Subject: Small pick-and-place machine

Hello,

We sell equipment to small electronics firms that still place surface-mount parts by hand, on prototypes and short runs. We want to offer them a single-head pick-and-place machine. We expect to sell 300 a year at a middle price.

Boards are 1.6 mm thick, from 50 mm wide up to 300 x 220 mm. Parts run from 2.0 x 1.25 mm chips to packages 30 mm square and 3 mm thick, and weigh up to 10 g. A mixed board must run without anyone changing anything on the machine. Parts lie at 0 or 90 degrees, within 0.2 mm of their place, in position steps of 0.1 mm or finer. Press them with 3 N at most. We need 500 mm/s in both directions.

The machine must take four of our feeder banks and one 80 x 250 mm matrix tray. Each bank has two 6 mm locating pins 110 mm apart and, in the same row, two M6 screws 72 mm apart. A feeder advances when a lever on it is pushed down.

Our computer runs everything through a 37-way D-sub lead that carries logic signals only. Supply is 230 V, at most 250 W, and dry shop air at 6 bar through G1/4. The machine also carries a monitor (150 N, base 300 x 280 mm) and spare reels on our hooks (60 N).

It stands indoors with a standing operator. With everything that sticks out it must stay within 1.25 x 1.05 m of floor, 1.6 m of height and 210 kg. It needs an emergency stop and earthed metalwork. If air or power fails, the head must let go and lift, and nothing may restart by itself.

We build in our own metal shop, which machines, welds, forms sheet and paints. We also buy from foundries, moulders, extruders, spring makers, circuit-board assemblers and automation suppliers.

Regards

The designer's answer:

**What must be reached, and how fast**

The spindle must reach the parts tray at the rear, the board, the feeders and a store of nozzles at the front. The rearmost tray pocket and the last nozzle are 536 mm apart, so the beam travels 560 mm. The head travels 450 mm along the beam.

The moving masses are estimates: 1.5 kg for the head, and 5.2 kg for beam and head together. The beam must stop from 0.5 m/s within 7 mm: 0.5² / (2 × 0.007) = 17.9 m/s², or 93 N. The head stops within 4.5 mm: 27.8 m/s², or 42 N.

**Layouts weighed**

| Choice | Taken | Alternative | Why it loses |
|---|---|---|---|
| What moves | Head, over a fixed board | Board, under a fixed spindle | A 300 x 220 board sweeps 600 x 440 mm, and a fixed spindle cannot reach the feeders |
| Beam support | Two rails 609 mm apart, both driven | One rail, beam cantilevered | 0.01 mm of play over the 26.7 mm runner body becomes 0.2 mm at the head, 530 mm away: the whole allowance |
| Drive | Toothed belts, about 50 mm a motor turn | Screw of 10 mm lead | 500 mm/s needs 3,000 rev/min instead of about 600, where a stepper has little torque left |
| Centring | Four jaws on the head | Camera | The logic lead carries no picture |
| Quarter turn | Air cylinder between two stops | Third stepper | Only two angles are wanted; a motor adds moving mass and a driver |
| Table | 9 mm plate on steel rails | 20 mm plate | 92 kg instead of 41 kg takes an estimated 170 kg machine to 221 kg |

Feeders stand two banks to a side, which leaves the front to the operator. The depth follows from the head: 450 travel + 68 jaw carrier + 2 × 5 clearance = 528 mm between housings. The near housing adds 63 mm. The far one adds 149 mm, because the X motor rides inside it. Together they make 740 mm.

**Keeping both rails on one plane**

The frame is welded box tube. Its top rails are faced after welding, and the table is faced from 10 to 9 mm. Four piers, 100 mm high, carry two ground steel supports over the feeder openings. A support is 36 x 15 mm and spans 491 mm between its piers. Under 35 N it sags 35 × 491³ / (48 × 210,000 × 10,125) = 0.04 mm. That changes mainly the height, and the spindle has 3 mm of overtravel.

The beam is 60 x 40 x 5 mm aluminium tube. The head's 15 N bends it by about 0.005 mm.

**Moving the beam and the head**

| Axis | Motor | Force at full speed / standstill | Needed to stop | Half step |
|---|---|---|---|---|
| Beam | 1.66 N m, 2:1 belt to a cross shaft | 100 / 190 N | 93 N | 0.050 mm |
| Head | 0.83 N m, 16-tooth pulley | 50 / 100 N | 42 N | 0.048 mm |

One cross shaft drives a belt in each housing, so the beam stays square. Slots in the far saddle let its belt clamp move by one tooth, to set the beam square. The inertia of rotors, pulleys and cross shaft comes on top of these figures. It can take both stops past the force available at full speed, so each axis must brake gently at first and harder as it slows. The ramps must be set on test. Limit sensors trip 8 mm and 5 mm before the rubber buffers.

**Picking, centring and pressing gently**

A 10 mm air cylinder lowers the hollow spindle 35 mm through a light spring. The spring gives 1.1 N and the spindle's weight 0.9 N, so a part first feels 2.0 N. The overtravel is 3 mm at the board plus the part's thickness; at 6 mm the part feels 2.8 N. A push rod on the same lift plate works the feeder levers.

The jaws open to 35 mm and close to 1 mm. One pair of tips is 12 mm wide. The other pair is 0.8 mm blades that pass between them. A spring holds the jaws open through a ring. Lifting that ring takes 13.7 + 5 × 1.15 = 19.5 N, and the cylinder gives 26 N.

For the turn, the cylinder gives 10.6 N × 9 mm = 0.095 N m. The ring's drag on its PTFE washer takes about 20.7 N × 0.1 × 12.5 mm = 0.026 N m.

Six nozzles in three sizes, one of them on the spindle, have places in a rack that an air cylinder lifts. A keyhole plate locks their flanges. At 0.8 bar the large nozzle's 4 mm mouth holds 1.0 N, against 0.1 N for a 10 g part.

**Materials and processes at 300 a year**

This volume suits bar, tube, plate and sheet. No piece needs a mould.

| Pieces | Material | Process | What it asks of the shape |
|---|---|---|---|
| Frame | S235 | Sawn, welded, top faced | 6 mm walls under the table, for facing and M5 threads |
| Table | S235 | Laser, faced, drilled in a jig | Plain plate |
| Cabinet and housings | DC01, 1.5 mm | Laser, bend, mask the screw seats, powder coat | Inner bend radius of one thickness |
| Piers; rail supports | 6061; C45 | Sawn and milled; laser-cut and ground | Parallel seats |
| Beam | 6063 | Sawn tube, two faces milled | 0.5 mm to remove |
| Saddles, carriage, bearing block | 6061 | Milled from plate | Rounded inside corners |
| Spindle | Hardened shafting | Sawn, ground, ends turned | Keyway cut with carbide |
| Sleeve; yoke | Phosphor bronze | Turned; milled | Bore and bearing seats open to one chucking; 1.7 mm corners |
| Nozzles | Stainless 303 | Turned | Round throughout |
| Jaw tips | Stainless 420 | Milled, hardened, ground | Rounded root for the quench |
| Feeder plates | Stainless 304 | Laser, reamed in one set-up | One round dowel hole and one slot |

Rails, belts, pulleys, motors, cylinders, valves, supplies and sensors are bought.

**Hoses to a head that moves two ways**

Five hoses and two leads run in one 25 mm wrap, up a mast and over to the head. The X motor and sensor leads roll in a trough inside the far housing.

**Stopping safely**

The stop button drops a contactor, which cuts both drivers and dumps the air. The jaws then spring open. The cylinder's return spring gives at least 4 N and lifts about 1.5 N of spindle and plate. A latch on the interface board blocks motion until the computer sets it again. The reset key restores only power and air. With only the stop button to open the coil circuit, the contactor stays in when the shop air fails, and the head moves by itself when it returns. So a pressure switch on the tray, ahead of the dump valve, opens that circuit too, below 4 bar. There the jaw cylinder still gives 66 mm² × 0.4 N/mm² - 7 N = 19.4 N, 0.1 N less than the ring takes. The jaw springs help to lift it; full closing at 4 bar is to be tested.

**Assembly and service**

The order is frame, table, feeder plates, guides, cross shaft and motor, changer and board holder. Then come the beam, the centring unit built on the bench, the rest of the head, the wired electrics tray, the side panels, the monitor post, the end panels, the housings and the mast. The tray slides in from the front. Tape bins lift out through the door.

**Check against the brief**

| Target | Verdict |
|---|---|
| 300 a year, middle price | Processes suit the volume; not costed |
| Boards 50 wide to 300 x 220 | Met: 40 wide to 330 x 250 |
| Parts 1.25 to 30 mm | Met: jaws 1 to 35 mm |
| 10 g | Met for lifting: 1.0 N; side force in full braking, which the jaws share, to be tested |
| Mixed board unattended | Met: three nozzle sizes, six stations |
| 0 and 90 degrees | Met: two pins stop the crank 90 degrees apart, and 0.095 N m turns it against 0.026 |
| Steps of 0.1 mm | Met: 0.05 mm |
| Placed within 0.2 mm | To be tested; spindle play alone gives 0.06 mm at the tip, and the key's play, 0.02 mm each way at 4 mm radius, 21 × 0.02 / 4 = 0.11 mm at a 30 mm part's corner. That leaves 0.03 mm for belts, steps and sensors, so closer fits of spindle and keyway must be worked out |
| 3 N at most | Not met at 200 mm/s: 2.8 N at rest with a 3 mm part leaves little for the hose's push and the impact. With the 1 N left at first touch the spindle needs 0.09 × 0.2² / (2 × 1) = 0.0018 m to stop, more than a board gives; the cylinder's downstroke must be throttled on test, which slows placing, and the hose's push measured against the 3 - 2.8 = 0.2 N left |
| 500 mm/s | To be tested: the motors reach it, but stopping in the given distance has no proven margin |
| Four banks, matrix tray | Met for the mounts and the tray; the feeders' pick points to be tested |
| Feeder levers | To be tested with the feeders |
| D-sub, G1/4 | Met: DC-37 socket; G1/4 filter regulator, set to 5 of the 6 bar |
| 230 V, 250 W | Met: 5.4 A × 24 V = 130 W, plus at most 24 W for fans and contactor coil and 5 W for logic, by their 1 A fuses; at 80% efficiency 159 / 0.8 = 199 W |
| Monitor | Met: 346 x 320 shelf; all 150 N at its front edge gives 102 of S235's 235 N/mm² by the post, over 100 mm of width |
| Reels, 60 N | Met: about 13 N/mm² in the bar when spread, 57 with all of it in the middle of one span, of the 304's 205 |
| 1.25 x 1.05 x 1.6 m | Met only with the head parked and no monitor on the shelf: about 1.10 x 0.93 x 1.44 m; the wrap's sweep to be tested. The feeders are not counted, and on the near side 1.05 - 0.93 = 0.12 m is left: how far do they stick out? Above the shelf 1.6 - 1.254 = 0.346 m is left: how tall is the monitor? A taller one needs a shorter post |
| 210 kg | About 170 kg, an estimate; to be weighed |
| Standing operator | Met: board at 0.92 m and keys at 1.06 m, about elbow height; stop button at 0.76 m, over the usual least of 0.6 m |
| Stop, release, no restart | Provided by the circuit, its pressure switch and the springs; to be tested |
| Earthed metalwork | Studs, and screw seats masked from the powder; to be tested, above all at the housings, which have no stud of their own |

I accept these weak spots:
- Dumping the air also drops a carried part.
- Powder is thin on laser-cut edges.
- Jaw arms, blade tips and crank are slow to mill.

I don't accept misplaced parts from lost steps: there are no encoders, so these show only at the next homing, and the computer must home after each board and report a shift.

Nor do I accept the open top: the moving beam can crush a hand and needs a risk assessment. A clear guard must close the top, front and rear between the housings, the sides above them and the gaps beside the feeders, with a door switch in the contactor's coil circuit; its room for the wrap, the feeders and the monitor, within 1.6 m and 210 kg, has to be worked out, and the beam, which has no brake, tested to stop before a hand can reach it from the opened door.

The model below has neither the guard, the closer spindle fits nor the slower downstroke yet. The guard, the post's length and the spindle's fits hold up its release; I can set the throttle on the first machine.

design.py (build123d, millimetres) builds the pieces and their assembly, and ends with product, the parts list, where each made piece names the folder of its shop programs. Part 1 of 6:

FILE: design.py
"""Single-head pick-and-place machine: a belt-driven gantry over a steel table, with an air-worked centring head.

The operator stands at +x. The beam runs along x (axis Y of the machine), the head along y (axis X).
"""
from collections import defaultdict, namedtuple
from contextlib import contextmanager
from functools import partial
from math import acos, asin, atan2, ceil, cos, degrees, hypot, pi, radians, sin, tan

from build123d import *


FRONT, REAR, FAR, NEAR = Vector(1, 0, 0), Vector(-1, 0, 0), Vector(0, 1, 0), Vector(0, -1, 0)
UP, DOWN = Vector(0, 0, 1), Vector(0, 0, -1)

# ---------------------------------------------------------------- cabinet
LENGTH, DEPTH, HEIGHT = 800, 740, 1060
HALF, MIDDLE = LENGTH / 2, DEPTH / 2
SHEET = 1.5  # panels and covers; every bend has an inner radius of one thickness
INSIDE = HALF - SHEET
SKIRT_Z = 62  # lower edge of the panels
TABLE_Z, TABLE_T, TABLE_INSET = 856, 9, 2  # the table is faced from 10 plate
UNDER = TABLE_Z - TABLE_T
LEG_W, TUBE, WALL, TOP_WALL, FOOT_PLATE_T = 60, 40, 4, 6, 12  # welded frame; the rails under the table are thicker, for M5 threads
TOP_FACED = 1  # milled off those rails after welding, so that the table lies on one plane and clear of the legs
FRAME_Z = SKIRT_Z + FOOT_PLATE_T
LEG_X, LEG_Y, RAIL_X = INSIDE - LEG_W / 2, SHEET + TUBE / 2, INSIDE - TUBE / 2
TOP_RAIL_Z, MID_RAIL_Z, LOW_RAIL_Z = UNDER + TOP_FACED - TUBE / 2, 700, FRAME_Z + TUBE / 2
LEG_L, CROSS_RAIL_L = UNDER - TOP_FACED - FRAME_Z, DEPTH - 2 * (SHEET + TUBE)
SIDE_RAIL_L, TABLE_RAIL_L = 2 * (INSIDE - LEG_W), 2 * (INSIDE - TUBE)
TABLE_RAIL_Y, TABLE_SCREW_X, RAIL_SCREW_Y = (110, 544), (-250, 0, 250), (70, MIDDLE, DEPTH - 70)
FOOT_D, FOOT_H, FOOT_STUD = 50, 28, 50
RETURN = 43  # the side panels wrap round the legs
PANEL_TOP, APRON_Z, APRON_TOP = 760, 761, 852
CHUTE_W, CHUTE_Z = 486, 708  # slot for spent tape
CHUTE_GAP, CHUTE_SKIRT = 10, 40  # behind its floor: tape falls through to a bin, a finger does not reach the drive
BIN_L, BIN_W, BIN_H, BIN_WALL, BIN_Y, BIN_Z = 500, 120, 200, 2, 70, 450  # one under each chute; it is lifted out through the door
BIN_SHELF_W, BIN_SHELF_FLANGE, BIN_SHELF_LIP = 135, 25, 10
VENT_X, VENT_Z, VENT_L, VENT_W, VENT_PITCH, VENTS = (-98, 187), 794, 60, 4, 8.5, 9
HINGE_Z, HINGE_PITCH, HINGE_L, HINGE_T, HINGE_R = (182, 612), 44, 60, 2, 4  # on the corner, so that the door folds back along the far side
HINGE_LEAVES, HINGE_HOLES, DOOR_SWING, BUFFER_D, BUFFER_X, BUFFER_Z = (30, 78), (21, 68), 270, 20, -280, 400  # fixed and moving leaf
PANEL_SCREW_Z, APRON_SCREW_Z = 740, (785, 828)
END_W = DEPTH - 2 * (RETURN + 1)  # front and rear panels
DOOR_Z, DOOR_TOP, DOOR_RIM, DOOR_GAP = 118, 676, 14.5, 2
LOCK_Y, LOCK_Z, KEEPER_W, KEEPER_L, KEEPER_DROP = 100, 640, 44, 23.5, 20
REAR_SEAM_Z, SEAM_SCREW = MID_RAIL_Z, 8
SOCKET_Z, MAINS_Y, GROMMET_Y, AIR_Y, HOST_Y = 763, 640, 565, 480, 150  # openings in the rear fascia
INLET_CUT, GROMMET_HOLE, AIR_HOLE, HOST_CUT = (47.5, 27.5), 30, 13.5, (58, 12)  # IEC C14 inlet, bulkhead for 6 mm tube, DC-37 socket
HOST_SCREWS = 63.5  # DC-37 jack screws
REGULATOR_Z, REGULATOR_PORT, REGULATOR_AXIS, REGULATOR_SCREWS = 600, 32, 23, (54, 20)  # outside the rear panel, under the air inlet
STOP_HOLE, RESET_Y = 22.3, 300  # stop and reset buttons in the front fascia
TRAY_L, TRAY_W, TRAY_T, TRAY_RIM, TRAY_SCREW = 760, 650, 2, 20, (372, 280)
TRAY_Z = FRAME_Z + TUBE + TRAY_T
FAN, FAN_T, FAN_HOLES, FAN_DUCT, FAN_Y, FAN_FOOT, FAN_FLANGE = 60, 25, 50, 57, 33, 25, 4
CABLE_HOLE, TABLE_CABLE_HOLES = 26, ((-262, 700), (240, 475))
LOOP_W, LOOP_H, CLIP_T, CLIP_REACH, LOOP_X, LOOP_Y = 10.2, 6.2, 1.2, 13, 10, 703  # nylon P-clips at both ends of the rolling loop
TROUGH_X, TROUGH_W, TROUGH_H, TROUGH_T = (20, 330), 26, 8, 1  # carries and guides the loop's lower run
FASCIA_EARTH, DOOR_EARTH = (690, 735), (600, 260)  # studs, as (y, z)

# ---------------------------------------------------------------- housings over the Y rails
NEAR_W, FAR_W, BEVEL = 63, 149, 41  # the inner faces stand 5 clear of the head at its stops, for the buffers' stroke
FAR_Y = DEPTH - FAR_W
SEAM_X, SEAM = 344, 0.5  # where the covers meet the ends, and the gap there
NEAR_MOUTH, NEAR_MOUTH_Z, FAR_MOUTH, FAR_MOUTH_Z = 243, 954.5, 203, 949  # feeder openings: half width, top
SLOT_X, SLOT_Z, SLOT_TOP = 366, 960, 1008  # slot for the beam in the inner faces
NEAR_SLOT_X = 290  # the near slot ends short of the belt's front wheels
FACE_SCREW_X, FACE_SCREW_Z = (-224, 0, 224), 962
TAB_X, OUTER_TAB_Z, INNER_TAB_Z, TAB_L, TAB_W, TAB_T = 337, 980, 1017, 28, 16, 3
LINER_FOOT, LINER_SCREW_Y, LINER_SCREW_X = 22, (612, 716), 180
KEYPAD_X, KEYPAD_Y, KEYPAD_L, KEYPAD_W, KEYPAD_T = 228, 689, 144, 92, 2
KEY, KEY_HOLE, KEYS = 15, 12.2, ((182, 657), (182, 700), (223, 680), (247, 700), (247, 660), (271, 680))
KEY_SOCKET_X, KEY_SOCKET_L, KEY_SOCKET_W, KEY_SOCKET_H, KEY_LOOM_Y = 125, 30, 10, 18, 731  # under the cover's top

# ---------------------------------------------------------------- mast, reel rack and monitor shelf
MAST, MAST_Y, MAST_Z, MAST_TOP, THIN_WALL, THIN_CORNER = 30, 565, 790, 1286, 2, 3
MAST_PLATE_W, MAST_PLATE_H, MAST_PLATE_T, MAST_SCREWS, RAIL_SCREWS = 80, 50, 4, 60, 18
MAST_X = -HALF - MAST_PLATE_T - MAST / 2
RACK, RACK_WALL, RACK_Y, RACK_Z, RACK_TOP, RACK_SCREW_Z = 25, 3, (120, 262, 404), 800, 1102, (1058, 1090)
HANGER_L, HANGER_H, HANGER_T, BAR_W, BAR_T, BAR_L = 50, 56, 3, 25, 3, 316
POST_D, POST_WALL, POST_Z, POST_GAP, POST_BOLT_Z = 50, 2.5, 615, 8, (640, 790)
POST_Y = DEPTH + POST_GAP + POST_D / 2
CRADLE_W, CRADLE_T, CRADLE_H = 40, 15, 16
SHELF_X, SHELF_Y, SHELF_Z, SHELF_L, SHELF_W, SHELF_T, SHELF_R = -335, 770, 1250, 346, 320, 4, 15

# ---------------------------------------------------------------- guides and belts
GUIDE_W, GUIDE_H, GUIDE_PITCH, GUIDE_SINK = 15, 10, 40, 4.5  # miniature profile rail, size 15
RUNNER_L, RUNNER_W, RUNNER_H, RUNNER_GAP, RUNNER_HOLES, RUNNER_STEEL = 42, 32, 16, 4, (20, 25), 26.7
BUMPER_D, BUMPER_T, BUMPER_PLATE, BUMPER_THREAD = 10, 10, 1, 6  # rubber buffers with an M4 stud; an axis at full speed squeezes them 4 mm
Toothing = namedtuple("Toothing", "pitch width land back tooth groove face flange")
T5 = Toothing(5, 10, 0.5, 0.5, ((0.888, 1.2), (1.325, 0)), (3.4, 1.8, 1.95), 12, 1.5)
HTD3 = Toothing(3, 9, 0.381, 0.799, ((0.5, 1.148), (1.0, 0)), (2.2, 1.4, 1.28), 10.3, 1.2)
Y_TEETH, BIG_TEETH, X_TEETH = 20, 40, 16
Y_RADIUS, X_RADIUS = Y_TEETH * T5.pitch / 2 / pi, X_TEETH * HTD3.pitch / 2 / pi
MOTOR, MOTOR_HOLES, MOTOR_PILOT, MOTOR_SHAFT, MOTOR_SHAFT_L, Y_MOTOR_L, X_MOTOR_L = 60, 50, 36, 8, 24, 87, 57.5  # 60 mm stepper flange
MOTOR_BELL, MOTOR_SOCKET_X, MOTOR_SOCKET_W, MOTOR_SOCKET_H = 12, 10, 16, 8  # the lead plugs into the rear end bell
SENSOR_W, SENSOR_T, SENSOR_L, SENSOR_HOLES, SENSOR_TAIL = 18, 8, 26, 10, 4.5

# ---------------------------------------------------------------- Y axis; the near side is given, the far side mirrors it
Y_TRAVEL, Y_HOME = 560, -325  # stroke; the runners' middle at the rear stop
GANTRY_Y, GUIDE_Y, Y_BELT_Y = 327, 22.5, 51.5
PIER_L, PIER_W, PIER_H, PIER_BOLT_X, PIER_DOWEL_X = 153, 30, 100, (258, 330), 294  # the near liner drops freely between them
SUPPORT_BOLT_X = 258, 336  # between the screws of the rail and of the idler post
SUPPORT_W, SUPPORT_T = 36, 15
SUPPORT_Z = TABLE_Z + PIER_H
GUIDE_Z = SUPPORT_Z + SUPPORT_T
END_SCREW_Y, END_SCREW_Z = 14.5, (880, SUPPORT_Z + SUPPORT_T / 2)
Y_GUIDE_L = 600
IDLER_X, IDLER_Z, IDLER_POST, IDLER_POST_Y, IDLER_SCREWS = (-374, 356), 989, 30, (14.5, 42.5), 18
Y_RUN_Z = IDLER_Z - Y_RADIUS  # pitch line of the lower run
ROLLER_D, ROLLER_W, ROLLER_X = 30, 13, 324.5
ROLLER_Z = Y_RUN_Z - T5.back - ROLLER_D / 2
TENSION_T, TENSION_X, TENSION_Z, TENSION_SLOT = 6, 296, (915, 935), 10
SHAFT_D, SHAFT_END_D, SHAFT_END_L, SHAFT_X, SHAFT_Y, SHAFT_L = 17, 12, 21, 320, 44, 572  # cross shaft; the Y pulleys stand against its shoulders
SHAFT_PLAY, FLAT, SHAFT_FLAT_L = 0.02, 0.5, 5
PILLOW_H, PILLOW_L, PILLOW_W, PILLOW_FOOT, PILLOW_BOLTS, PILLOW_HOLE, PILLOW_RING = 24, 85, 18, 7, 66, 7, 4  # KP003
SHAFT_Z = TOP_RAIL_Z - TUBE / 2 - PILLOW_H
DRIVE_BELT_Y, DRIVE_CENTRES, Y_MOTOR_Y = 574.5, 88.6, 593  # 2:1 stage
Y_MOTOR_X = SHAFT_X - DRIVE_CENTRES
BRACKET_T, BRACKET_W, BRACKET_FOOT, BRACKET_BOLTS, BRACKET_SLOT = 3, 108, 34, 84, 6
BELT_SLOT_X, BELT_SLOT_L, BELT_SLOT_W = 331, 48, 15
SADDLE_X, SADDLE_T, SADDLE_END, SADDLE_TAIL = (-349, -303), 10, 108, 12
SADDLE_Z = GUIDE_Z + RUNNER_H
END_PLATE_T = 6  # the plates of the X motor and idler, on the saddles' front edges
JAW_TEETH, KEEPER_T = 12, 6  # a belt clamp holds each end of its belt by six teeth
Y_JAW_L, Y_JAW_W, Y_JAW_X, Y_JAW_STEP, Y_JAW_SCREWS = 62, 26, -316, 6, ((-340, -318), 19)  # the step passes under the X belt
Y_JAW_Z, Y_JAW_GROOVE, KEEPER_CHANNEL = Y_RUN_Z + T5.land, 1.3, T5.width + 0.4
SQUARING = 5  # slots in the far saddle let its jaw move by one tooth, to set the beam square
REAR_BUMPER_Y, FRONT_BUMPER_Y, FRONT_BUMPER_Z = 34.5, 8, 977  # the rear ones meet the saddles; the front ones pass under the X belt
Y_STOP, Y_STOP_L, Y_STOP_SCREWS = 12, 36, (17, 29)
Y_TRIP = 8  # a limit sensor switches so far before its bumper is met; braking from full speed takes 7
Y_SENSOR_X = (SADDLE_X[0] + Y_TRIP, SADDLE_X[1] + Y_TRIP, SADDLE_X[1] + END_PLATE_T + Y_TRAVEL - Y_TRIP)  # rear limit, home, front limit
Y_SENSOR_GAP = 3  # they look up at the far saddle, and the X belt passes over them
Y_SENSOR_Z = SADDLE_Z - Y_SENSOR_GAP - SENSOR_L

# ---------------------------------------------------------------- X axis
X_TRAVEL, HEAD_Y = 450, 515  # stroke; where the head stands
BEAM_X, BEAM_W, BEAM_H, BEAM_L, BEAM_WALL, BEAM_CORNER = -297, 60, 40, 520, 5, 1  # front face and tube
BEAM_FACED = 0.5  # milled off the front for the rail, and off the top for the saddles
BEAM_BACK, BEAM_Y, BEAM_Z, SEAT_WALL = BEAM_X + BEAM_FACED - BEAM_W, GANTRY_Y - BEAM_L / 2, SADDLE_Z + BEAM_FACED - BEAM_H, BEAM_WALL - BEAM_FACED
BEAM_BOLT_X, BEAM_BOLT_Y = (-340, -314), (80, 100)
HOOD_X, HOOD_TOP, HOOD_LIP, HOOD_Z, HOOD_L, HOOD_SCREWS = -282, 1005, 997, 955, 520, 220
X_GUIDE_L, X_GUIDE_Z, X_STOP_Z = 490, 962, 967
STOP, STOP_L, STOP_H, STOP_SCREWS = 10, 30, 26, 18  # their bumpers meet the edges of the carriage plate
X_BELT_X, X_BELT_Z, X_IDLER_Y, X_MOTOR_Y = -289.5, 993, 30, 695
X_RUN_Z = X_BELT_Z - X_RADIUS
IDLER_PLATE_Y, MOTOR_PLATE_Y, IDLER_SLOT = (48, 62), (630, 654), 4
TONGUE_W, TONGUE_Z = 8, 973  # each end plate has a tongue for its front bumper
X_JAW_L, X_JAW_W, X_JAW_H, X_JAW_HOLES = 38, 15, 10, 16
X_JAW_TEETH, X_JAW_GROOVE = [(k - (JAW_TEETH - 1) / 2) * HTD3.pitch for k in range(JAW_TEETH)], (2, 1.2)
X_TRIP = 5  # braking from full speed takes 4.5
X_LIMIT = (X_TRAVEL + RUNNER_STEEL) / 2 - X_TRIP
X_SENSOR_Y = (GANTRY_Y - X_LIMIT, GANTRY_Y + X_LIMIT - 2 * RUNNER_STEEL, GANTRY_Y + X_LIMIT)  # near limit, home, far limit
X_SENSOR_Z, X_SENSOR_L, X_SENSOR_GAP, LEAD_HOLE, LEAD_X, LEAD_Y = 974, 26, 1, 10, -329, 450  # they look out of the beam at the runner
JUNCTION_Y, JUNCTION_L, JUNCTION_W, JUNCTION_H, JUNCTION_SCREWS = 495, 36, 24, 12, 24  # on the beam, under its cover

# ---------------------------------------------------------------- head; u and v run along x and y from the spindle
CARRIAGE_U, CARRIAGE_T, CARRIAGE_W, CARRIAGE_Z = -45, 10, 46, 945
CARRIAGE_FOOT_W, CARRIAGE_STEP_Z = 30, 987  # narrower between the bumpers
HEAD_X = BEAM_X + RUNNER_H - CARRIAGE_U
BLOCK_Z, BLOCK_T, BLOCK_D, BLOCK_SHOULDER = 1029, 18, 68, -31.5
BLOCK_SCREWS, BLOCK_DOWELS = 12, 25  # on the carriage plate's top edge
BLOCK_TOP = BLOCK_Z + BLOCK_T
COLUMN_U, COLUMN_L, COLUMN_W, COLUMN_WALL, COLUMN_Z, COLUMN_TOP = -67, 32, 60, 6, 1026, 1123
COLUMN_SCREW_U, COLUMN_SCREW_Z = (-56, -41), 1034
COLUMN_SEAT_W, COLUMN_SEAT_H, COLUMN_SEAT_R = 49, 21.5, 3.5  # milled in the channel's foot, for the bearing block's tail
TAIL_W, TAIL_R = COLUMN_SEAT_W - 0.1, 4
TOP_T, TOP_U, TOP_HOLE = 10, 13, 18
LAMP_U, LAMP_D, LAMP_Z, LAMP_L, LAMP_EAR = 49, 12, 992, 93, 22
BEARING_D, BEARING_OD, BEARING_W, BEARING_LIP, LIP_D = 15, 24, 5, 2, 22.6  # 6802
SEAT_D, SLEEVE_END_D = BEARING_OD - 0.02, BEARING_D - 0.03  # N7 for the outer rings; the sleeve's ends slip into crank and carrier
SLEEVE_Z, SHOULDER_D, SHOULDER_T, CLIP_GROOVE, CLIP_W = 992, 17.5, 2, 14.3, 1.1  # groove for a 15 x 1 circlip
SPIGOT_D, SPOT_D, CONE_TIP = 13, 3, 1  # the carrier stands against a shoulder, and a cone-pointed screw in a spot clocks it to the crank
SPACER_L, SPACER_BORE, RING_BORE = BLOCK_T - BEARING_LIP - 2 * BEARING_W, BEARING_D + 0.2, BEARING_D + 1
CRANK_Z, CRANK_T, CRANK_HUB, CRANK_ARM, CRANK_REACH, CRANK_PIN, CRANK_STOP = BLOCK_TOP + SHOULDER_T, 8, 24, 9, 19, 4, 16
TURN, TURN_STROKE, TURN_THROW = 90, 20, 18  # the crank meets its stops with 1 mm of the stroke left at each end
CRANK_R, CRANK_ANGLE = TURN_THROW / 2 / sin(radians(TURN / 2)), 90 + TURN / 2
YOKE_V, YOKE_Z, YOKE_T, YOKE_TAIL, TURN_NOSE_U = 12, 1060.5, 6, 14, -38
ANCHOR_L = 14  # of the jaw springs' pins
Z_STROKE, Z_CYLINDER, PUSH_ROD, ROD_D, PUSH_ROD_Z, ROD_TOP = 35, (-48, -8), (-27, -25), 4, 975, 1181
KEY_D, KEY_Z, KEYWAY_W, KEYWAY_L, KEYWAY_DEEP = 2.5, CRANK_Z + CRANK_T / 2, 2.54, Z_STROKE + 5, 1.2
KEY_TIP, KEY_SHOULDER, KEY_SEAT = 3, 4.3, 11.5  # radii of the key screw's dog, of its thread's end and of the flat that its head stops on
KEY_SCREW_D, KEY_PITCH, KEY_THREAD, KEY_ACROSS, KEY_HEAD = 4, 0.5, 4, 7, 3  # its plain shank is a fit in the crank, its thread is in the sleeve
ROD_THREAD, ROD_CHAMFER = 16, 0.4
SPINDLE_D, SPINDLE_PLAY, SPINDLE_BORE, SPINDLE_Z, SPINDLE_TOP = 8, 0.04, 3.5, 970, 1185
LIFT_Z, LIFT_T, LIFT_R, LIFT_NOSE = 1171, 5, 7, 9
COLLAR_D, COLLAR_L = 16, 8  # DIN 705
Coil = namedtuple("Coil", "wire outer coils free fitted")
SPINDLE_SPRING = Coil(0.6, 9.6, 13, 31, 23)  # takes up the overtravel and sets the placing force, 2 to 3 N
JAW_CYLINDER, JAW_STROKE = (19, -11), 5
RING_D, RING_T, RING_Z, RING_RECESS, RING_SPIGOT = 52, 4, 1012.5, 2.5, 1.2
THRUST_BORE, THRUST_D, THRUST_T = 20, 36, 1.5  # the arms' noses slide on a PTFE face as the spindle turns
RING_SPRING = Coil(1.4, 27, 2, 27, BLOCK_Z - RING_Z - RING_T + RING_RECESS)  # opens the jaws, so that without air they cannot trap the nozzle
RING_SEAT_D, RING_SPIGOT_D = RING_SPRING.outer + 1, THRUST_BORE - 0.1
RING_GUIDE, GUIDE_PIN, BUSH_D, BUSH_L = (-3, -20.5), 6, 10, 16  # a pin in a sintered bush keeps the ring level
BUSH_BORE = GUIDE_PIN + 0.03  # a sizing ball is pushed through the bush once it is pressed in, so that the m6 pin slides
CARRIER_R, CARRIER_W, CARRIER_HUB, CARRIER_TOP, CARRIER_FLOOR, CARRIER_SLOT = 34, 16, 32, 1027, 1005, 9.5
PIVOT_R, PIVOT_Z, PIVOT_D, ARM_T, ARM_W, JAW_SWING = 28, 1002, 3, 5, 6, 20.4
FORK, RING_ROOM = ARM_T + 0.1, RING_D + 2  # the carrier's slots for the arms, and its recess for the ring
NOSE, NOSE_R = (-15.5, 6.5), 2.5  # the arm's inner end, from its pivot, with the jaws open
FOOT_R, FOOT_L, TIP_Z, TIP_T, TIP_GAP, BROAD_W, BLADE_W = 12.5, 8, 955.2, 2, 0.5, 12, 0.8  # with the jaws shut
TIP_H, BROAD_BACK, TIP_LEAN = 9, 5, 15  # a tip sinks 7 mm as its arm opens, so its face is tall, and leans back to clear the nozzle
TIP_BACK = FOOT_R - FOOT_L / 2  # a shoulder against the arm's foot sets and squares each tip
TIP_SET_BACK, TIP_ROOT = TIP_H * tan(radians(TIP_LEAN)), 0.5  # the root is rounded for the quench
SPRING_PINS, SPRING_PIN_D, SPRING_SIDE = (16, 22), 2.5, 9
JAW_SPRING = Coil(0.35, 3.6, 54, 25, 2 * PIVOT_R - SPRING_PIN_D)  # drawn between its pins; its loops reach round their necks
NOZZLE_L, NOZZLE_D, NOZZLE_CONE, FLANGE_D, FLANGE_T, SHANK_D, SHANK_L = 14, 5, 9, 12, 2, 4, 6
NOZZLES = {"Fine nozzle": (1, 0.6), "Medium nozzle": (2.5, 1.8), "Large nozzle": (5, 4)}  # tip and mouth; 0.8 bar holds 0.02, 0.2 and 1 N
NOZZLE_BORE, NOZZLE_NECK, MOUTH_DEEP = 1.2, 5, 1.5
O_RING_D, O_RING_CORD, O_RING_Z, O_RING_GROOVE = 2.3, 1, 3.5, 1.4  # a soft ring, so that the spindle's light spring pushes it home
HOSE_V, HOSE_Z, UMBILICAL, ELBOW_ANGLE = 30, 1177, 25, -45
GRIP_D, WRAP_IN_MAST = UMBILICAL - 1, 100  # the head's clamp and the mast's liner squeeze the wrap, and the mast holds its end upright
CLAMP_L, CLAMP_W, CLAMP_H, CLAMP_SCREWS, HOSE_BRACKET_T, HOSE_BRACKET_Z = 22, 38, 20, 31, 3, 1090
WIRE_D, WIRE_V, WIRE_Z, WIRE_U, WIRE_LIP, WIRE_BEND = 3, 39, 1192.5, 60, 14, 4.5

# ---------------------------------------------------------------- on the table
FEEDER_L, FEEDER_W, FEEDER_T, FEEDER_X, FEEDER_Y = 168, 158, 3, (-70, 99), (81, 594)
FEEDER_ROW, BANK_PINS, BANK_SCREWS, BANK_PIN = 70, 110, 72, 6  # a bank of feeders is located by two pins and clamped by two M6 screws
FEEDER_FIX, FEEDER_SCREW, FEEDER_DOWEL = 60, -10, 30
FEEDER_SLOT, FEEDER_SLOT_W = 1, 4.04  # a plate's round hole locates it on one dowel; a slot that points at that hole clocks it on the other
SPARE_HOLE, SPARE_HOLE_D, TIE_MOUNT, TIE_MOUNT_W, TIE_MOUNT_H = (-214, 136), 8, (250, 127), 12, 4  # on each side of the near plates
BOARD_X, BOARD_Y, BOARD_L, BOARD_W, BOARD_T, BOARD_Z = 60, 334.5, 240, 250, 1.6, 924  # the work, 3 mm above the nozzle's lowest point
HOLDER_X, HOLDER_L, HOLDER_FOOT, HOLDER_T, HOLDER_UPRIGHT, LEDGE, BOARD_PLAY = 30, 370, 50, 10, 15, 2.6, 0.2
HOLDER_SCREWS, HOLDER_DOWELS, HOLDER_SCREW_Y = 300, 260, 34  # the far rail is the fixed datum
DATUM_SLOT, DATUM_SLOT_W = 1, 6.04  # its round hole, beside the stop, locates it on one dowel; a slot that points at that hole clocks it on the other
HOLDER_SLOT, HOLDER_STEP, HOLDER_STEPS = 20, 20, 11  # the near rail closes on boards down to 40 wide
BOARD_STOP_L, BOARD_STOP_T, BOARD_STOP_H, BOARD_STOP_SCREWS, BOARD_STOP_BACK = 24, 10, 16, 12, 55  # it moves back for boards to 330 long
CLAMP_X, SPARE_CLAMP_X = (-35, 165), (30, 100)
FINGER_L, FINGER_W, FINGER_T, HEEL, RELIEF = 14, 32, 1.5, 2, 0.5  # a clamp bridges from the rail's heel to the board; loosened, its tail lifts its nose
FINGER_SCREW, FINGER_SLOT = 9.5, 4  # it draws back clear of the ledge
PARTS_X, PARTS_L, PARTS_W, PARTS_LIP, PARTS_PITCH = -204, 80, 250, 5, 22  # tray of parts
STAND_W, STAND_L, STAND_T, STAND_FOOT, STAND_SCREWS, STAND_PLAY = 92, 270, 2, 32, 50, 0.4  # the tray drops into a window of its own stand
PAD_X, PAD_Y, PAD_POST, PAD_D, PAD_T = 265, 505, 16, 12, 3
PAD_Z = BOARD_Z + 0.5 - PAD_T  # the nozzle presses into the pad
CHANGER_X, CHANGER_Y, CHANGER_STROKE, LOCK_STROKE, STATIONS, STATION_PITCH = 260, 545, 20, 5, 6, 20
BASE_L, BASE_W, BASE_T, BASE_SCREWS = 92, 40, 4, 76
LIFTER_L, LIFTER_W, LIFTER_H, LIFTER_PLATE, LIFTER_RODS = 58, 26, 32, 8, 38
NEST_X, NEST_W, NEST_WINDOW, NEST_PLAY = (-72, 96), 30, (66, 86), 0.2
NEST_Z = TABLE_Z + BASE_T + LIFTER_H + LIFTER_PLATE
NEST_OVERTRAVEL = 1.5  # left of the Z stroke when the spindle meets a raised nozzle's flange
NEST_TOP = SPINDLE_Z - Z_STROKE + NEST_OVERTRAVEL - CHANGER_STROKE + NEST_PLAY
LATCH_T, LATCH_TAB_X, LATCH_TAB_W, LATCH_Z, LATCH_SCREWS, LATCH_PIN = 1, 79, 14, 908.5, ((-65, 0), (0, -10.5), (60, 10.5)), 4

# ---------------------------------------------------------------- on the tray, all
BIG_SUPPLY, SMALL_SUPPLY, FILTER, CONTACTOR, FUSES = (-100, 610), (-168, 500), (-320, 590), (210, 440), (330, 430)  # the fuses are just inside the door
DRIVERS, VALVES, EJECTOR, EARTH = ((100, 600), (240, 600)), (-170, 250), (-170, 150), ((-330, 670), (330, 520))
PRESSURE_SWITCH = -221, 390  # in line with the dump valve's port
INTERFACE, INTERFACE_SIZE, DECODER, DECODER_SIZE = (110, 300), (160, 100), (270, 290), (80, 60)
PCB_T, PCB_INSET, PCB_CORNER, STANDOFF_L = 1.6, 5, 2, 10
INTERFACE_PLUGS = {"host": (0, -32), "24 V": (-72, 28), "5 V": (-73, 16), "lamp": (-62, 43), "head up": (-50, 43), "X sensors": (-34, 43),
                   "Y sensor 1": (-16, 43), "Y sensor 2": (14, 43), "Y sensor 3": (28, 43), "keys": (46, 43), "vacuum switch": (-55, -43), "contactor": (63, 43),
                   "driver 1": (72, 28), "driver 2": (72, 12), "changer": (72, -10), **{f"valve {k + 1}": (-72, 2 - 11 * k) for k in range(4)}}
DECODER_PLUGS = {"link": (-33, 0), "valve 5": (33, -8), "valve 6": (33, 8)}
XH_MOUTH, PLUG_MOUTHS = 7.5, {"host": 9.5, "24 V": 11.5, "5 V": 9, "head up": 6, "contactor": 6}  # over the board: JST XH, and the other sockets

# ---------------------------------------------------------------- standard fasteners
CAP, BUTTON, FLUSH, GRUB, THUMB = "ISO4762", "ISO7380", "ISO10642", "ISO4026", "DIN464"
PITCH = {2: 0.4, 3: 0.5, 4: 0.7, 5: 0.8, 6: 1, 12: 1.75}
CLEARANCE = {2: 2.4, 3: 3.4, 4: 4.5, 5: 5.5, 6: 6.6}
CAP_HEAD = {2: 3.8, 3: 5.5, 4: 7, 5: 8.5, 6: 10}
BUTTON_HEAD = {3: (5.7, 1.65), 4: (7.6, 2.2), 5: (9.5, 2.75)}
THUMB_HEAD = {3: (12, 7.5), 4: (16, 9.5)}
NUTS = {"ISO4032 M3": (3, 5.5, 2.4), "ISO4032 M4": (4, 7, 3.2), "ISO4032 M12": (12, 18, 10.8),  # thread, across flats, height
        "ISO4035 M3": (3, 5.5, 1.5), "ISO4035 M4": (4, 7, 2), "ISO4035 M10x1": (10, 16, 5)}
WASHERS = {3: (3.2, 7, 0.5), 4: (4.3, 9, 0.8), 5: (5.3, 10, 1), 6: (6.4, 12, 1.6)}
CLINCH = {3: (4.2, 6.3, 1.5), 4: (5.4, 7.9, 2)}  # self-clinching nuts: shank, body, height
LEAD_IN, REAM_STOCK, POINT = 0.3, 0.2, 0.3  # chamfer on seats; left for the reamer; a drill's point over its diameter
CUTTER_R = 1.7  # inside corners that a 3 mm cutter finishes
TIGHT = 0.02  # dowels and bushes are pressed into holes reamed this much under size


# ================================================================ features that many pieces share
# A drilled hole, in its piece's coordinates. kind: clear, tapped or reamed; full: depth of the thread or reamed
# length; head and sink: a counterbore, or with no sink a 90 degree countersink.
Bore = namedtuple("Bore", "kind at along d depth through full pitch head sink")
BORES = defaultdict(list)  # piece: its holes, which the fasteners of the layout place
ON_END = (Align.CENTER, Align.CENTER, Align.MIN)


def core(bore):
    """The drill that opens a hole."""
    if bore.kind == "reamed":
        return round(bore.d - REAM_STOCK, 1)
    return round(bore.d - bore.pitch, 2)


def drill(piece):
    """All the drilled, tapped and reamed holes of a piece."""
    tools = []
    for bore in BORES[piece]:
        r, small = bore.d / 2, core(bore) / 2
        profile = [(0, 0), (r, 0)]
        if bore.sink:
            profile[1:] = [(bore.head / 2, 0), (bore.head / 2, bore.sink), (r, bore.sink)]
        elif bore.head:
            profile[1:] = [(bore.head / 2, 0), (r, bore.head / 2 - r)]
        if bore.through:
            profile += [(r, bore.depth), (0, bore.depth)]
        else:
            profile += [(r, bore.full), (small, bore.full)] * (small < r) + [(small, bore.depth), (0, bore.depth + 2 * POINT * small)]
        section = Face(Wire.make_polygon([(x, 0, z) for x, z in profile]))
        tools.append(Solid.revolve(section, 360, Axis.Z).moved(Location(Plane(bore.at, z_dir=bore.along))))
    if tools:
        add(tools, mode=Mode.SUBTRACT)


def block(x, y, z, mode=Mode.ADD):
    """A box between two values on each axis."""
    with Locations(tuple(sum(span) / 2 for span in (x, y, z))):
        Box(*(abs(b - a) for a, b in (x, y, z)), mode=mode)


def both(size):
    return -size / 2, size / 2


def grid(dx, dy):
    return [(x, y) for x in both(dx) for y in both(dy)]


def rod(d, start, end, mode=Mode.ADD):
    """A round bar from one point to another."""
    axis = Vector(end) - Vector(start)
    with Locations(Plane(start, z_dir=axis)):
        Cylinder(d / 2, axis.length, align=ON_END, mode=mode)


def turned(profile, mode=Mode.ADD):
    """A profile of (radius, z), revolved about z."""
    with BuildSketch(Plane.XZ) as section:
        Polygon(*profile, align=None)
    revolve(section.sketch, Axis.Z, mode=mode)


def slab(outline, thickness, plane=Plane.XY, radius=0, mode=Mode.ADD):
    """An outline, extruded along its plane's normal."""
    with BuildSketch(plane) as face:
        Polygon(*outline, align=None)
        if radius:
            fillet(face.vertices(), radius)
    extrude(face.sketch, amount=thickness, dir=plane.z_dir, mode=mode)


def rectangle(x, y):
    return [(x[0], y[0]), (x[1], y[0]), (x[1], y[1]), (x[0], y[1])]


def hexagon(across, z0, z1, mode=Mode.ADD):
    with BuildSketch(Plane.XY.offset(z0)) as face:
        RegularPolygon(across / 2, 6, major_radius=False)
    extrude(face.sketch, amount=z1 - z0, mode=mode)


def as_milled(sketch, radius):
    """An outline with its inside corners rounded, as a cutter leaves them."""
    return Face(sketch.face().outer_wire().offset_2d(radius).offset_2d(-radius))


def lefts(line):
    return [(b - a).normalized().rotate(Axis.Z, 90) for a, b in zip(line, line[1:])]


def fold(points, t, plane, span):
    """Bent sheet: the points follow one face of it in section, and the metal lies to their left."""
    line = [Vector(p) for p in points]
    normals = lefts(line)
    pairs = list(zip(normals[:1] + normals, normals + normals[-1:]))
    other = [p + (m + n) * t / (1 + m.dot(n)) for p, (m, n) in zip(line, pairs)]
    with BuildSketch(plane.offset(span[0])) as section:
        Polygon(*line, *other[::-1], align=None)
        for p, q, (m, n) in list(zip(line, other, pairs))[1:-1]:
            outer, inner = (p, q) if m.cross(n).Z > 0 else (q, p)
            fillet(section.vertices().sort_by_distance(inner)[0], t)
            fillet(section.vertices().sort_by_distance(outer)[0], 2 * t)
    extrude(section.sketch, amount=span[1] - span[0], dir=plane.z_dir)


def pan(rim, rest, height, plane=Plane.XY, t=SHEET):
    """A sheet with a flange along each edge of the rim; the rest closes its outline. The flanges meet at the corners."""
    ring = rim + rest
    if sum(a[0] * b[1] - b[0] * a[1] for a, b in zip(ring, ring[1:] + ring[:1])) < 0:
        ring = rim[::-1] + rest[::-1]
    corners = [Vector(p) for p in ring]
    normals = lefts(corners + corners[:1])
    flanged = [not rest or k < len(rim) - 1 for k in range(len(ring))]
    floor, mitres = [], []
    for k, corner in enumerate(corners):
        m, n = normals[k - 1], normals[k]
        c = m.dot(n)
        floor.append(corner + ((m - n * c) * flanged[k - 1] + (n - m * c) * flanged[k]) * 2 * t / (1 - c * c))
        mitres.append(t * tan(acos(c) / 2) + 0.1 if flanged[k - 1] and flanged[k] else 0)
    slab(floor, t, plane)
    for k, (a, b) in enumerate(zip(corners, corners[1:] + corners[:1])):
        if flanged[k]:
            start, end, length = mitres[k], mitres[(k + 1) % len(ring)], (b - a).length
            section = Plane(plane.location * Location(Plane(a, x_dir=normals[k], z_dir=b - a)))
            fold([(0, height), (0, 0), (3 * t, 0)], t, section, (2 * start, length - 2 * end))
            slab(rectangle((0, t), (2 * t, height)), length - start - end, section.offset(start))


def square_tube(piece, w, h, wall, length, radius):
    with BuildPart() as tube:
        with BuildSketch():
            RectangleRounded(w, h, radius)
            if radius > wall:
                RectangleRounded(w - 2 * wall, h - 2 * wall, radius - wall, mode=Mode.SUBTRACT)
            else:
                Rectangle(w - 2 * wall, h - 2 * wall, mode=Mode.SUBTRACT)
        extrude(amount=length)
        drill(piece)
    return tube.part


def plate(piece, x, y, thickness, radius=0):
    """A flat rectangular piece with its holes."""
    with BuildPart() as flat:
        slab(rectangle(x, y), thickness, radius=radius)
        drill(piece)
    return flat.part


def coil(spring):
    with BuildPart() as tube:
        Cylinder(spring.outer / 2, spring.fitted, align=ON_END)
        Cylinder(spring.outer / 2 - spring.wire, spring.fitted, align=ON_END, mode=Mode.SUBTRACT)
    return tube.part


def polar(radius, angle):
    return Vector(radius * cos(radians(angle)), radius * sin(radians(angle)))


class BeltPath:
    """The pitch line of a belt that runs anticlockwise round wheels (x, y, radius); a negative radius bears on its back."""

    def __init__(self, toothing, wheels, first_tooth=0):
        self.toothing, self.wheels, self.first_tooth = toothing, wheels, first_tooth
        self.headings, self.runs = [], []
        for (x0, y0, r0), (x1, y1, r1) in zip(wheels, wheels[1:] + wheels[:1]):
            apart = hypot(x1 - x0, y1 - y0)
            lean = asin((r0 - r1) / apart)
            self.headings.append(atan2(y1 - y0, x1 - x0) + lean)
            self.runs.append(apart * cos(lean))
        turns = [self.headings[k] - self.headings[k - 1] for k in range(len(wheels))]
        self.wraps = [(turn * (1 if r > 0 else -1)) % (2 * pi) * abs(r) for turn, (_, _, r) in zip(turns, wheels)]
        self.length = sum(self.runs) + sum(self.wraps)
        self.teeth = round(self.length / toothing.pitch)

    def on_wheel(self, k, heading, out=0):
        x, y, r = self.wheels[k % len(self.wheels)]
        return Vector(x + (r + out) * sin(heading), y - (r + out) * cos(heading))

    def point(self, s, out=0):
        """The point s along the belt from where it leaves the first wheel, and so far outside the pitch line."""
        s %= self.length
        for k, (heading, run) in enumerate(zip(self.headings, self.runs)):
            if s <= run:
                return self.on_wheel(k, heading, out) + polar(s, degrees(heading))
            after = (k + 1) % len(self.wheels)
            if s - run <= self.wraps[after] or after == 0:
                return self.on_wheel(after, heading + (s - run) / self.wheels[after][2], out)
            s -= run + self.wraps[after]

    def tooth(self, n):
        return self.first_tooth + n * self.length / self.teeth

    def groove_angle(self, k):
        """Where a tooth lies on wheel k, and so a groove of that pulley."""
        middle = self.length - self.wraps[0] / 2 if k == 0 else sum(self.runs[:k]) + sum(self.wraps[1:k]) + self.wraps[k] / 2
        spot = self.point(self.tooth(round((middle - self.first_tooth) * self.teeth / self.length)))
        return degrees(atan2(spot.Y - self.wheels[k][1], spot.X - self.wheels[k][0]))


Y_BELT = BeltPath(T5, [(IDLER_X[0], IDLER_Z, Y_RADIUS), (ROLLER_X, ROLLER_Z, -ROLLER_D / 2 - T5.back),
                       (SHAFT_X, SHAFT_Z, Y_RADIUS), (IDLER_X[1], IDLER_Z, Y_RADIUS)], Y_JAW_X - IDLER_X[0] + T5.pitch / 2)
X_BELT = BeltPath(HTD3, [(X_IDLER_Y, X_BELT_Z, X_RADIUS), (X_MOTOR_Y, X_BELT_Z, X_RADIUS)], HEAD_Y - X_IDLER_Y + HTD3.pitch / 2)
DRIVE_BELT = BeltPath(T5, [(Y_MOTOR_X, SHAFT_Z, Y_RADIUS), (SHAFT_X, SHAFT_Z, Y_RADIUS * BIG_TEETH / Y_TEETH)])
SHAFT_ANGLE = Y_BELT.groove_angle(2)
DRIVE_BELT.first_tooth = (SHAFT_ANGLE - DRIVE_BELT.groove_angle(1)) / 360 * BIG_TEETH * T5.pitch


# ================================================================ frame and table
def frame_tube(piece, width, length, wall=WALL):
    return square_tube(piece, width, TUBE, wall, length, 2 * WALL)


def top_rail(piece, length):
    """The table lies on its -y face."""
    tube = frame_tube(piece, TUBE, length, TOP_WALL)
    with BuildPart() as rail:
        add(tube)
        block(both(TUBE), (-TUBE / 2, TOP_FACED - TUBE / 2), (0, length), Mode.SUBTRACT)
    return rail.part


def make_leg():
    return frame_tube("Leg", LEG_W, LEG_L)


def make_post_leg():
    return frame_tube("Post leg", LEG_W, LEG_L)


def make_front_top_rail():
    return top_rail("Front top rail", CROSS_RAIL_L)


def make_rear_top_rail():
    return top_rail("Rear top rail", CROSS_RAIL_L)


def make_front_middle_rail():
    return frame_tube("Front middle rail", TUBE, CROSS_RAIL_L)


def make_rear_middle_rail():
    return frame_tube("Rear middle rail", TUBE, CROSS_RAIL_L)


def make_bottom_rail():
    return frame_tube("Bottom rail", TUBE, CROSS_RAIL_L)


def make_side_rail():
    return frame_tube("Side rail", TUBE, SIDE_RAIL_L)


def make_table_rail():
    return top_rail("Table rail", TABLE_RAIL_L)


def make_foot_plate():
    return plate("Foot plate", both(LEG_W), both(TUBE), FOOT_PLATE_T, 2 * WALL)


def make_table():
    with BuildPart() as table:
        with BuildSketch():
            with Locations((0, MIDDLE)):
                RectangleRounded(LENGTH - 2 * TABLE_INSET, DEPTH - 2 * TABLE_INSET, 3)
            with Locations((BELT_SLOT_X, Y_BELT_Y), (BELT_SLOT_X, 2 * GANTRY_Y - Y_BELT_Y)):  # the Y belts come up here
                RectangleRounded(BELT_SLOT_L, BELT_SLOT_W, 3, mode=Mode.SUBTRACT)
            with Locations(*TABLE_CABLE_HOLES):
                Circle(CABLE_HOLE / 2, mode=Mode.SUBTRACT)
        extrude(amount=TABLE_T)
        drill("Table")
    return table.part


# ================================================================ panels
WRAP = [(-HALF, RETURN), (-HALF, 0), (HALF, 0), (HALF, RETURN)]


def side_panel(piece):
    with BuildPart() as panel:
        fold(WRAP, SHEET, Plane.XY, (0, PANEL_TOP - SKIRT_Z))
        slab(rectangle(both(CHUTE_W), (CHUTE_Z - SKIRT_Z, PANEL_TOP)), -SHEET, Plane.XZ, SHEET, Mode.SUBTRACT)
        drill(piece)
    return panel.part


def make_near_panel():
    return side_panel("Near panel")


def make_far_panel():
    return side_panel("Far panel")


def make_chute():
    w, h = CHUTE_W / 2 + SHEET, PANEL_TOP - CHUTE_Z
    with BuildPart() as chute:
        fold([(-w, h), (-w, -SHEET), (w, -SHEET), (w, h)], SHEET, Plane.XZ, (-RETURN, -SHEET))
    return chute.part


def make_chute_hood():
    back, h = RETURN + CHUTE_GAP, PANEL_TOP - CHUTE_Z
    with BuildPart() as hood:
        fold([(SHEET + SEAM, h), (back, h), (back, -CHUTE_SKIRT)], SHEET, Plane.YZ, both(CHUTE_W + 2 * SHEET))
    return hood.part


def make_bin_shelf():
    """y = 0 is the panel's outer face, z = 0 the bin's floor."""
    edge = SHEET + BIN_SHELF_W
    with BuildPart() as shelf:
        fold([(SHEET, BIN_SHELF_FLANGE), (SHEET, -SHEET), (edge, -SHEET), (edge, BIN_SHELF_LIP)], SHEET, Plane.YZ, both(BIN_L))
    return shelf.part


def apron(piece):
    with BuildPart() as band:
        fold(WRAP, SHEET, Plane.XY, (0, APRON_TOP - APRON_Z))
        with BuildSketch(Plane.XZ):
            with Locations(*[(x, VENT_Z - APRON_Z) for x in VENT_X]):
                with GridLocations(VENT_PITCH, 0, VENTS, 1):
                    SlotOverall(VENT_L, VENT_W, rotation=90)
        extrude(amount=-SHEET, mode=Mode.SUBTRACT)
        drill(piece)
    return band.part


def make_near_apron():
    return apron("Near apron")


def make_far_apron():
    return apron("Far apron")


def make_front_fascia():
    """Its x runs along the machine's y, its y is the height over the buttons."""
    with BuildPart() as fascia:
        slab(rectangle(both(END_W), (DOOR_TOP + DOOR_GAP - SOCKET_Z, APRON_TOP - SOCKET_Z)), SHEET, radius=1)
        with BuildSketch():
            Circle(STOP_HOLE / 2)
            with Locations((RESET_Y - MIDDLE, 0)):
                Circle(KEY_HOLE / 2)
        extrude(amount=SHEET, mode=Mode.SUBTRACT)
        drill("Front fascia")
    return fascia.part


def make_rear_fascia():
    with BuildPart() as fascia:
        slab(rectangle(both(END_W), (REAR_SEAM_Z + SEAM - SOCKET_Z, APRON_TOP - SOCKET_Z)), SHEET, radius=1)
        with BuildSketch():
            for y, size in ((MAINS_Y, INLET_CUT), (HOST_Y, HOST_CUT)):
                with Locations((MIDDLE - y, 0)):
                    RectangleRounded(*size, 1)
            for y, d in ((GROMMET_Y, GROMMET_HOLE), (AIR_Y, AIR_HOLE)):
                with Locations((MIDDLE - y, 0)):
                    Circle(d / 2)
        extrude(amount=SHEET, mode=Mode.SUBTRACT)
        drill("Rear fascia")
    return fascia.part


def make_rear_panel():
    return plate("Rear panel", both(END_W), (0, REAR_SEAM_Z - SEAM - SKIRT_Z), SHEET, 1)


def make_kick_plate():
    return plate("Kick plate", both(END_W), (0, DOOR_Z - DOOR_GAP - SKIRT_Z), SHEET, 1)


def make_door():
    with BuildPart() as door:
        pan(rectangle(both(END_W), (0, DOOR_TOP - DOOR_Z)), [], DOOR_RIM)
        with BuildSketch():
            with Locations((MIDDLE - LOCK_Y, LOCK_Z - DOOR_Z)):  # cut-out for a 19 mm cam lock
                Circle(19.2 / 2)
                Rectangle(16.2, 20, mode=Mode.INTERSECT)
        extrude(amount=SHEET, mode=Mode.SUBTRACT)
        drill("Door")
    return door.part


def make_door_keeper():
    with BuildPart() as keeper:
        fold([(0, -KEEPER_DROP), (0, 0), (-KEEPER_L, 0)], SHEET, Plane.XZ, both(KEEPER_W))
        drill("Door keeper")
    return keeper.part


def make_tray():
    w = TRAY_W / 2
    with BuildPart() as tray:
        fold([(-w, TRAY_RIM), (-w, 0), (w, 0), (w, TRAY_RIM)], TRAY_T, Plane.YZ, both(TRAY_L))
        drill("Tray")
    return tray.part


def make_fan_bracket():
    top, w = UNDER - VENT_Z, FAN + 4
    with BuildPart() as bracket:
        fold([(FAN_FOOT, top), (0, top), (0, -w / 2)], SHEET, Plane.YZ, both(w))
        rod(FAN_DUCT, (0, 0, 0), (0, SHEET, 0), Mode.SUBTRACT)
        drill("Fan bracket")
    return bracket.part

# ================================================================ housings
def end_outline(front, mouth, seam_z, slot_x=SLOT_X):
    """A housing's end in side view, from the table's corner: its flanged rim, and the rest. With no seam_z it has the beam's slot."""
    seam_x, top = SEAM_X + SEAM, SLOT_TOP - SEAM * (slot_x < SEAM_X)
    rim = [(HALF, TABLE_Z)] + ([(HALF, HEIGHT - BEVEL), (HALF - BEVEL, HEIGHT)] if front else [(HALF, HEIGHT)]) + [(seam_x, HEIGHT)]
    rest = [(seam_x, seam_z), (mouth, seam_z)] if seam_z else [(seam_x, top), (slot_x, top), (slot_x, SLOT_Z), (mouth, SLOT_Z)]
    sign = -1 if front else 1
    return [[(sign * (x - HALF), z - TABLE_Z) for x, z in part] for part in (rim, rest + [(mouth, TABLE_Z)])]


def housing_end(piece, front, width, mouth, seam_z=None):
    with BuildPart() as end:
        pan(*end_outline(front, mouth, seam_z), width - SHEET)
        drill(piece)
    return end.part


def cheek(front, mouth, seam_z=None, slot_x=SLOT_X):
    with BuildPart() as side:
        slab(sum(end_outline(front, mouth, seam_z, slot_x), []), SHEET)
    return side.part


def make_near_front_end():
    return housing_end("Near front end", True, NEAR_W, NEAR_MOUTH, NEAR_MOUTH_Z)


def make_near_rear_end():
    return housing_end("Near rear end", False, NEAR_W, NEAR_MOUTH, NEAR_MOUTH_Z)


def make_far_front_end():
    return housing_end("Far front end", True, FAR_W, FAR_MOUTH)


def make_far_rear_end():
    return housing_end("Far rear end", False, FAR_W, FAR_MOUTH)


def make_near_front_cheek():
    return cheek(True, NEAR_MOUTH, slot_x=NEAR_SLOT_X)


def make_near_rear_cheek():
    return cheek(False, NEAR_MOUTH)


def make_far_front_cheek():
    return cheek(True, FAR_MOUTH, SLOT_Z)


def make_far_rear_cheek():
    return cheek(False, FAR_MOUTH, SLOT_Z)


def make_tab():
    return plate("Tab", both(TAB_L), both(TAB_W), TAB_T, 2)


def cover_section(width, near_z, far_z):
    return [(width, far_z - HEIGHT), (width, 0), (0, 0), (0, near_z - HEIGHT)]


def make_near_cover():
    with BuildPart() as cover:
        fold(cover_section(NEAR_W, NEAR_MOUTH_Z + SEAM, SLOT_TOP), SHEET, Plane.YZ, (-SEAM_X, SEAM_X))
        drill("Near cover")
    return cover.part


def make_far_cover():
    with BuildPart() as cover:
        fold(cover_section(FAR_W, SLOT_TOP, SLOT_Z + SEAM), SHEET, Plane.YZ, (-SEAM_X, SEAM_X))
        drill("Far cover")
    return cover.part


def make_keypad_panel():
    return plate("Keypad panel", both(KEYPAD_L), both(KEYPAD_W), KEYPAD_T, 4)


def make_near_liner():
    w, h = NEAR_MOUTH, NEAR_MOUTH_Z - TABLE_Z
    with BuildPart() as liner:
        fold([(-w, 0), (-w, h), (w, h), (w, 0)], SHEET, Plane.XZ, (SHEET - NEAR_W, -SHEET))
        drill("Near liner")
    return liner.part


def make_far_liner():
    w, h, lip = FAR_MOUTH, FAR_MOUTH_Z - TABLE_Z, SLOT_Z - TABLE_Z
    with BuildPart() as liner:
        fold([(-w - LINER_FOOT, 0), (-w, 0), (-w, h), (w, h), (w, 0), (w + LINER_FOOT, 0)], SHEET, Plane.XZ, (2 * SHEET - FAR_W, -2 * SHEET))
        fold([(0, lip), (0, h), (FAR_W, h), (FAR_W, lip)], SHEET, Plane.YZ, both(2 * (w - 2 * SHEET)))
        drill("Far liner")
    return liner.part


def make_cable_trough():
    w = TROUGH_W / 2
    with BuildPart() as trough:
        fold([(-w, TROUGH_H), (-w, 0), (w, 0), (w, TROUGH_H)], TROUGH_T, Plane.YZ, TROUGH_X)
    return trough.part


# ================================================================ mast, reel rack and monitor shelf
def make_mast():
    return square_tube("Mast", MAST, MAST, THIN_WALL, MAST_TOP - MAST_Z, THIN_CORNER)


def make_mast_plate():
    return plate("Mast plate", both(MAST_PLATE_W), both(MAST_PLATE_H), MAST_PLATE_T, 4)


def make_rack_upright():
    return square_tube("Rack upright", RACK, RACK, RACK_WALL, RACK_TOP - RACK_Z, THIN_CORNER)


def make_rack_hanger():
    with BuildPart() as hanger:
        slab([(0, 0), (-HANGER_L, 0), (-HANGER_L, -HANGER_H / 3), (-RACK, -HANGER_H), (0, -HANGER_H)], HANGER_T)
        drill("Rack hanger")
    return hanger.part


def make_reel_bar():
    return plate("Reel bar", both(BAR_W), both(BAR_L), BAR_T)


def make_post():
    with BuildPart() as post:
        with BuildSketch():
            Circle(POST_D / 2)
            Circle(POST_D / 2 - POST_WALL, mode=Mode.SUBTRACT)
        extrude(amount=SHELF_Z - POST_Z)
    return post.part


def make_post_cradle():
    with BuildPart() as cradle:
        with BuildSketch():
            Rectangle(CRADLE_W, CRADLE_T, align=(Align.CENTER, Align.MIN))
            with Locations((0, POST_GAP + POST_D / 2)):
                Circle(POST_D / 2, mode=Mode.SUBTRACT)
        extrude(amount=CRADLE_H / 2, both=True)
        drill("Post cradle")
    return cradle.part


def make_shelf():
    return plate("Shelf", both(SHELF_L), both(SHELF_W), SHELF_T, SHELF_R)


# ================================================================ Y axis
def make_pier():
    return plate("Pier", both(PIER_L), both(PIER_W), PIER_H)


def make_near_support():
    return plate("Near support", (-INSIDE, INSIDE), both(SUPPORT_W), SUPPORT_T, 2)


def make_far_support():
    return plate("Far support", (-INSIDE, INSIDE), both(SUPPORT_W), SUPPORT_T, 2)


def make_stop():
    return plate("Stop", both(STOP), both(STOP_L), STOP_H)


def make_y_stop():
    return plate("Y stop", (0, Y_STOP_L), both(Y_STOP), Y_STOP)


def make_idler_post():
    return plate("Idler post", both(IDLER_POST), [y - GUIDE_Y for y in IDLER_POST_Y], IDLER_POST, 1)


def make_tension_plate():
    """About the roller's axis."""
    x, slots = TENSION_X - ROLLER_X, [z - ROLLER_Z for z in TENSION_Z]
    with BuildPart() as tension:
        slab(rectangle((x - 14, 12), (slots[0] - 10, 11)), TENSION_T, radius=4)
        with BuildSketch():
            with Locations(*[(x, z) for z in slots]):
                SlotCenterToCenter(TENSION_SLOT, 6)
        extrude(amount=TENSION_T, mode=Mode.SUBTRACT)
        drill("Tension plate")
    return tension.part


def hub_middle(toothing, hub_l):
    """From the middle of a pulley's teeth to its set screws."""
    return toothing.face / 2 + toothing.flange + hub_l / 2


SHAFT_FLATS = [(y + hub_middle(T5, hub) - SHAFT_Y, d)  # for the pulleys' set screws
               for y, hub, d in ((Y_BELT_Y, 6, SHAFT_END_D), (DRIVE_BELT_Y, 8, SHAFT_D), (2 * GANTRY_Y - Y_BELT_Y, 6, SHAFT_END_D))]


def make_cross_shaft():
    r, end = (SHAFT_D - SHAFT_PLAY) / 2, (SHAFT_END_D - SHAFT_PLAY) / 2
    half = [(0, 0), (end - 0.5, 0), (end, 0.5), (end, SHAFT_END_L), (r - 0.5, SHAFT_END_L), (r, SHAFT_END_L + 0.5)]
    with BuildPart() as shaft:
        turned(half + [(x, SHAFT_L - z) for x, z in half[::-1]])
        for z, d in SHAFT_FLATS:
            block((d / 2 - FLAT, d), both(d), [z + side for side in both(SHAFT_FLAT_L)], Mode.SUBTRACT)
    return shaft.part


def make_motor_bracket():
    """About the motor's axis."""
    top, low = UNDER - SHAFT_Z, -MOTOR / 2 - 4
    with BuildPart() as bracket:
        fold([(BRACKET_FOOT - BRACKET_T, top), (-BRACKET_T, top), (-BRACKET_T, low)], BRACKET_T, Plane.YZ, both(BRACKET_W))
        for s in (-1, 1):
            slab([(s * BRACKET_W / 2, top - 15), (s * BRACKET_W / 2, low), (-s * low, low)], BRACKET_T, Plane.XZ, mode=Mode.SUBTRACT)
        rod(MOTOR_PILOT + 0.4, (0, 0, 0), (0, -BRACKET_T, 0), Mode.SUBTRACT)
        with BuildSketch(Plane.XY.offset(top)):
            with Locations(*[(x, BRACKET_FOOT / 2) for x in both(BRACKET_BOLTS)]):  # slots to tighten the belt
                SlotCenterToCenter(BRACKET_SLOT, CLEARANCE[6])
        extrude(amount=-BRACKET_T, mode=Mode.SUBTRACT)
        drill("Motor bracket")
    return bracket.part


def make_near_saddle():
    return plate("Near saddle", both(SADDLE_X[1] - SADDLE_X[0]), (-RUNNER_W / 2, SADDLE_END - GUIDE_Y), SADDLE_T, 2)


def make_far_saddle():
    spots = [(x - sum(SADDLE_X) / 2, GUIDE_Y - Y_BELT_Y + dy) for x in Y_JAW_SCREWS[0] for dy in both(Y_JAW_SCREWS[1])]
    with BuildPart() as saddle:
        slab(rectangle(both(SADDLE_X[1] - SADDLE_X[0]), (GUIDE_Y - SADDLE_END, RUNNER_W / 2 + SADDLE_TAIL)), SADDLE_T, radius=2)
        with BuildSketch():
            with Locations(*spots):
                SlotCenterToCenter(SQUARING, 3.5)
        extrude(amount=SADDLE_T, mode=Mode.SUBTRACT)
        drill("Far saddle")
    return saddle.part


Y_JAW_H = round(SADDLE_Z - Y_JAW_Z, 3)


def make_y_belt_jaw():
    with BuildPart() as jaw:
        slab(rectangle(both(Y_JAW_L), both(Y_JAW_W)), Y_JAW_H, radius=2)
        block((SADDLE_X[1] - Y_JAW_X, Y_JAW_L), both(Y_JAW_W), (Y_JAW_H - Y_JAW_STEP, Y_JAW_H), Mode.SUBTRACT)
        with BuildSketch():
            with GridLocations(T5.pitch, 0, JAW_TEETH, 1):  # grooves for the belt's teeth
                SlotCenterToCenter(T5.width, 2.7, rotation=90)
        extrude(amount=Y_JAW_GROOVE, mode=Mode.SUBTRACT)
        drill("Y belt jaw")
    return jaw.part


def make_y_belt_keeper():
    with BuildPart() as keeper:
        slab(rectangle(both(Y_JAW_L), both(Y_JAW_W)), -KEEPER_T, radius=2)
        block(both(Y_JAW_L), both(KEEPER_CHANNEL), (-T5.land - T5.back, 0), Mode.SUBTRACT)
        drill("Y belt keeper")
    return keeper.part
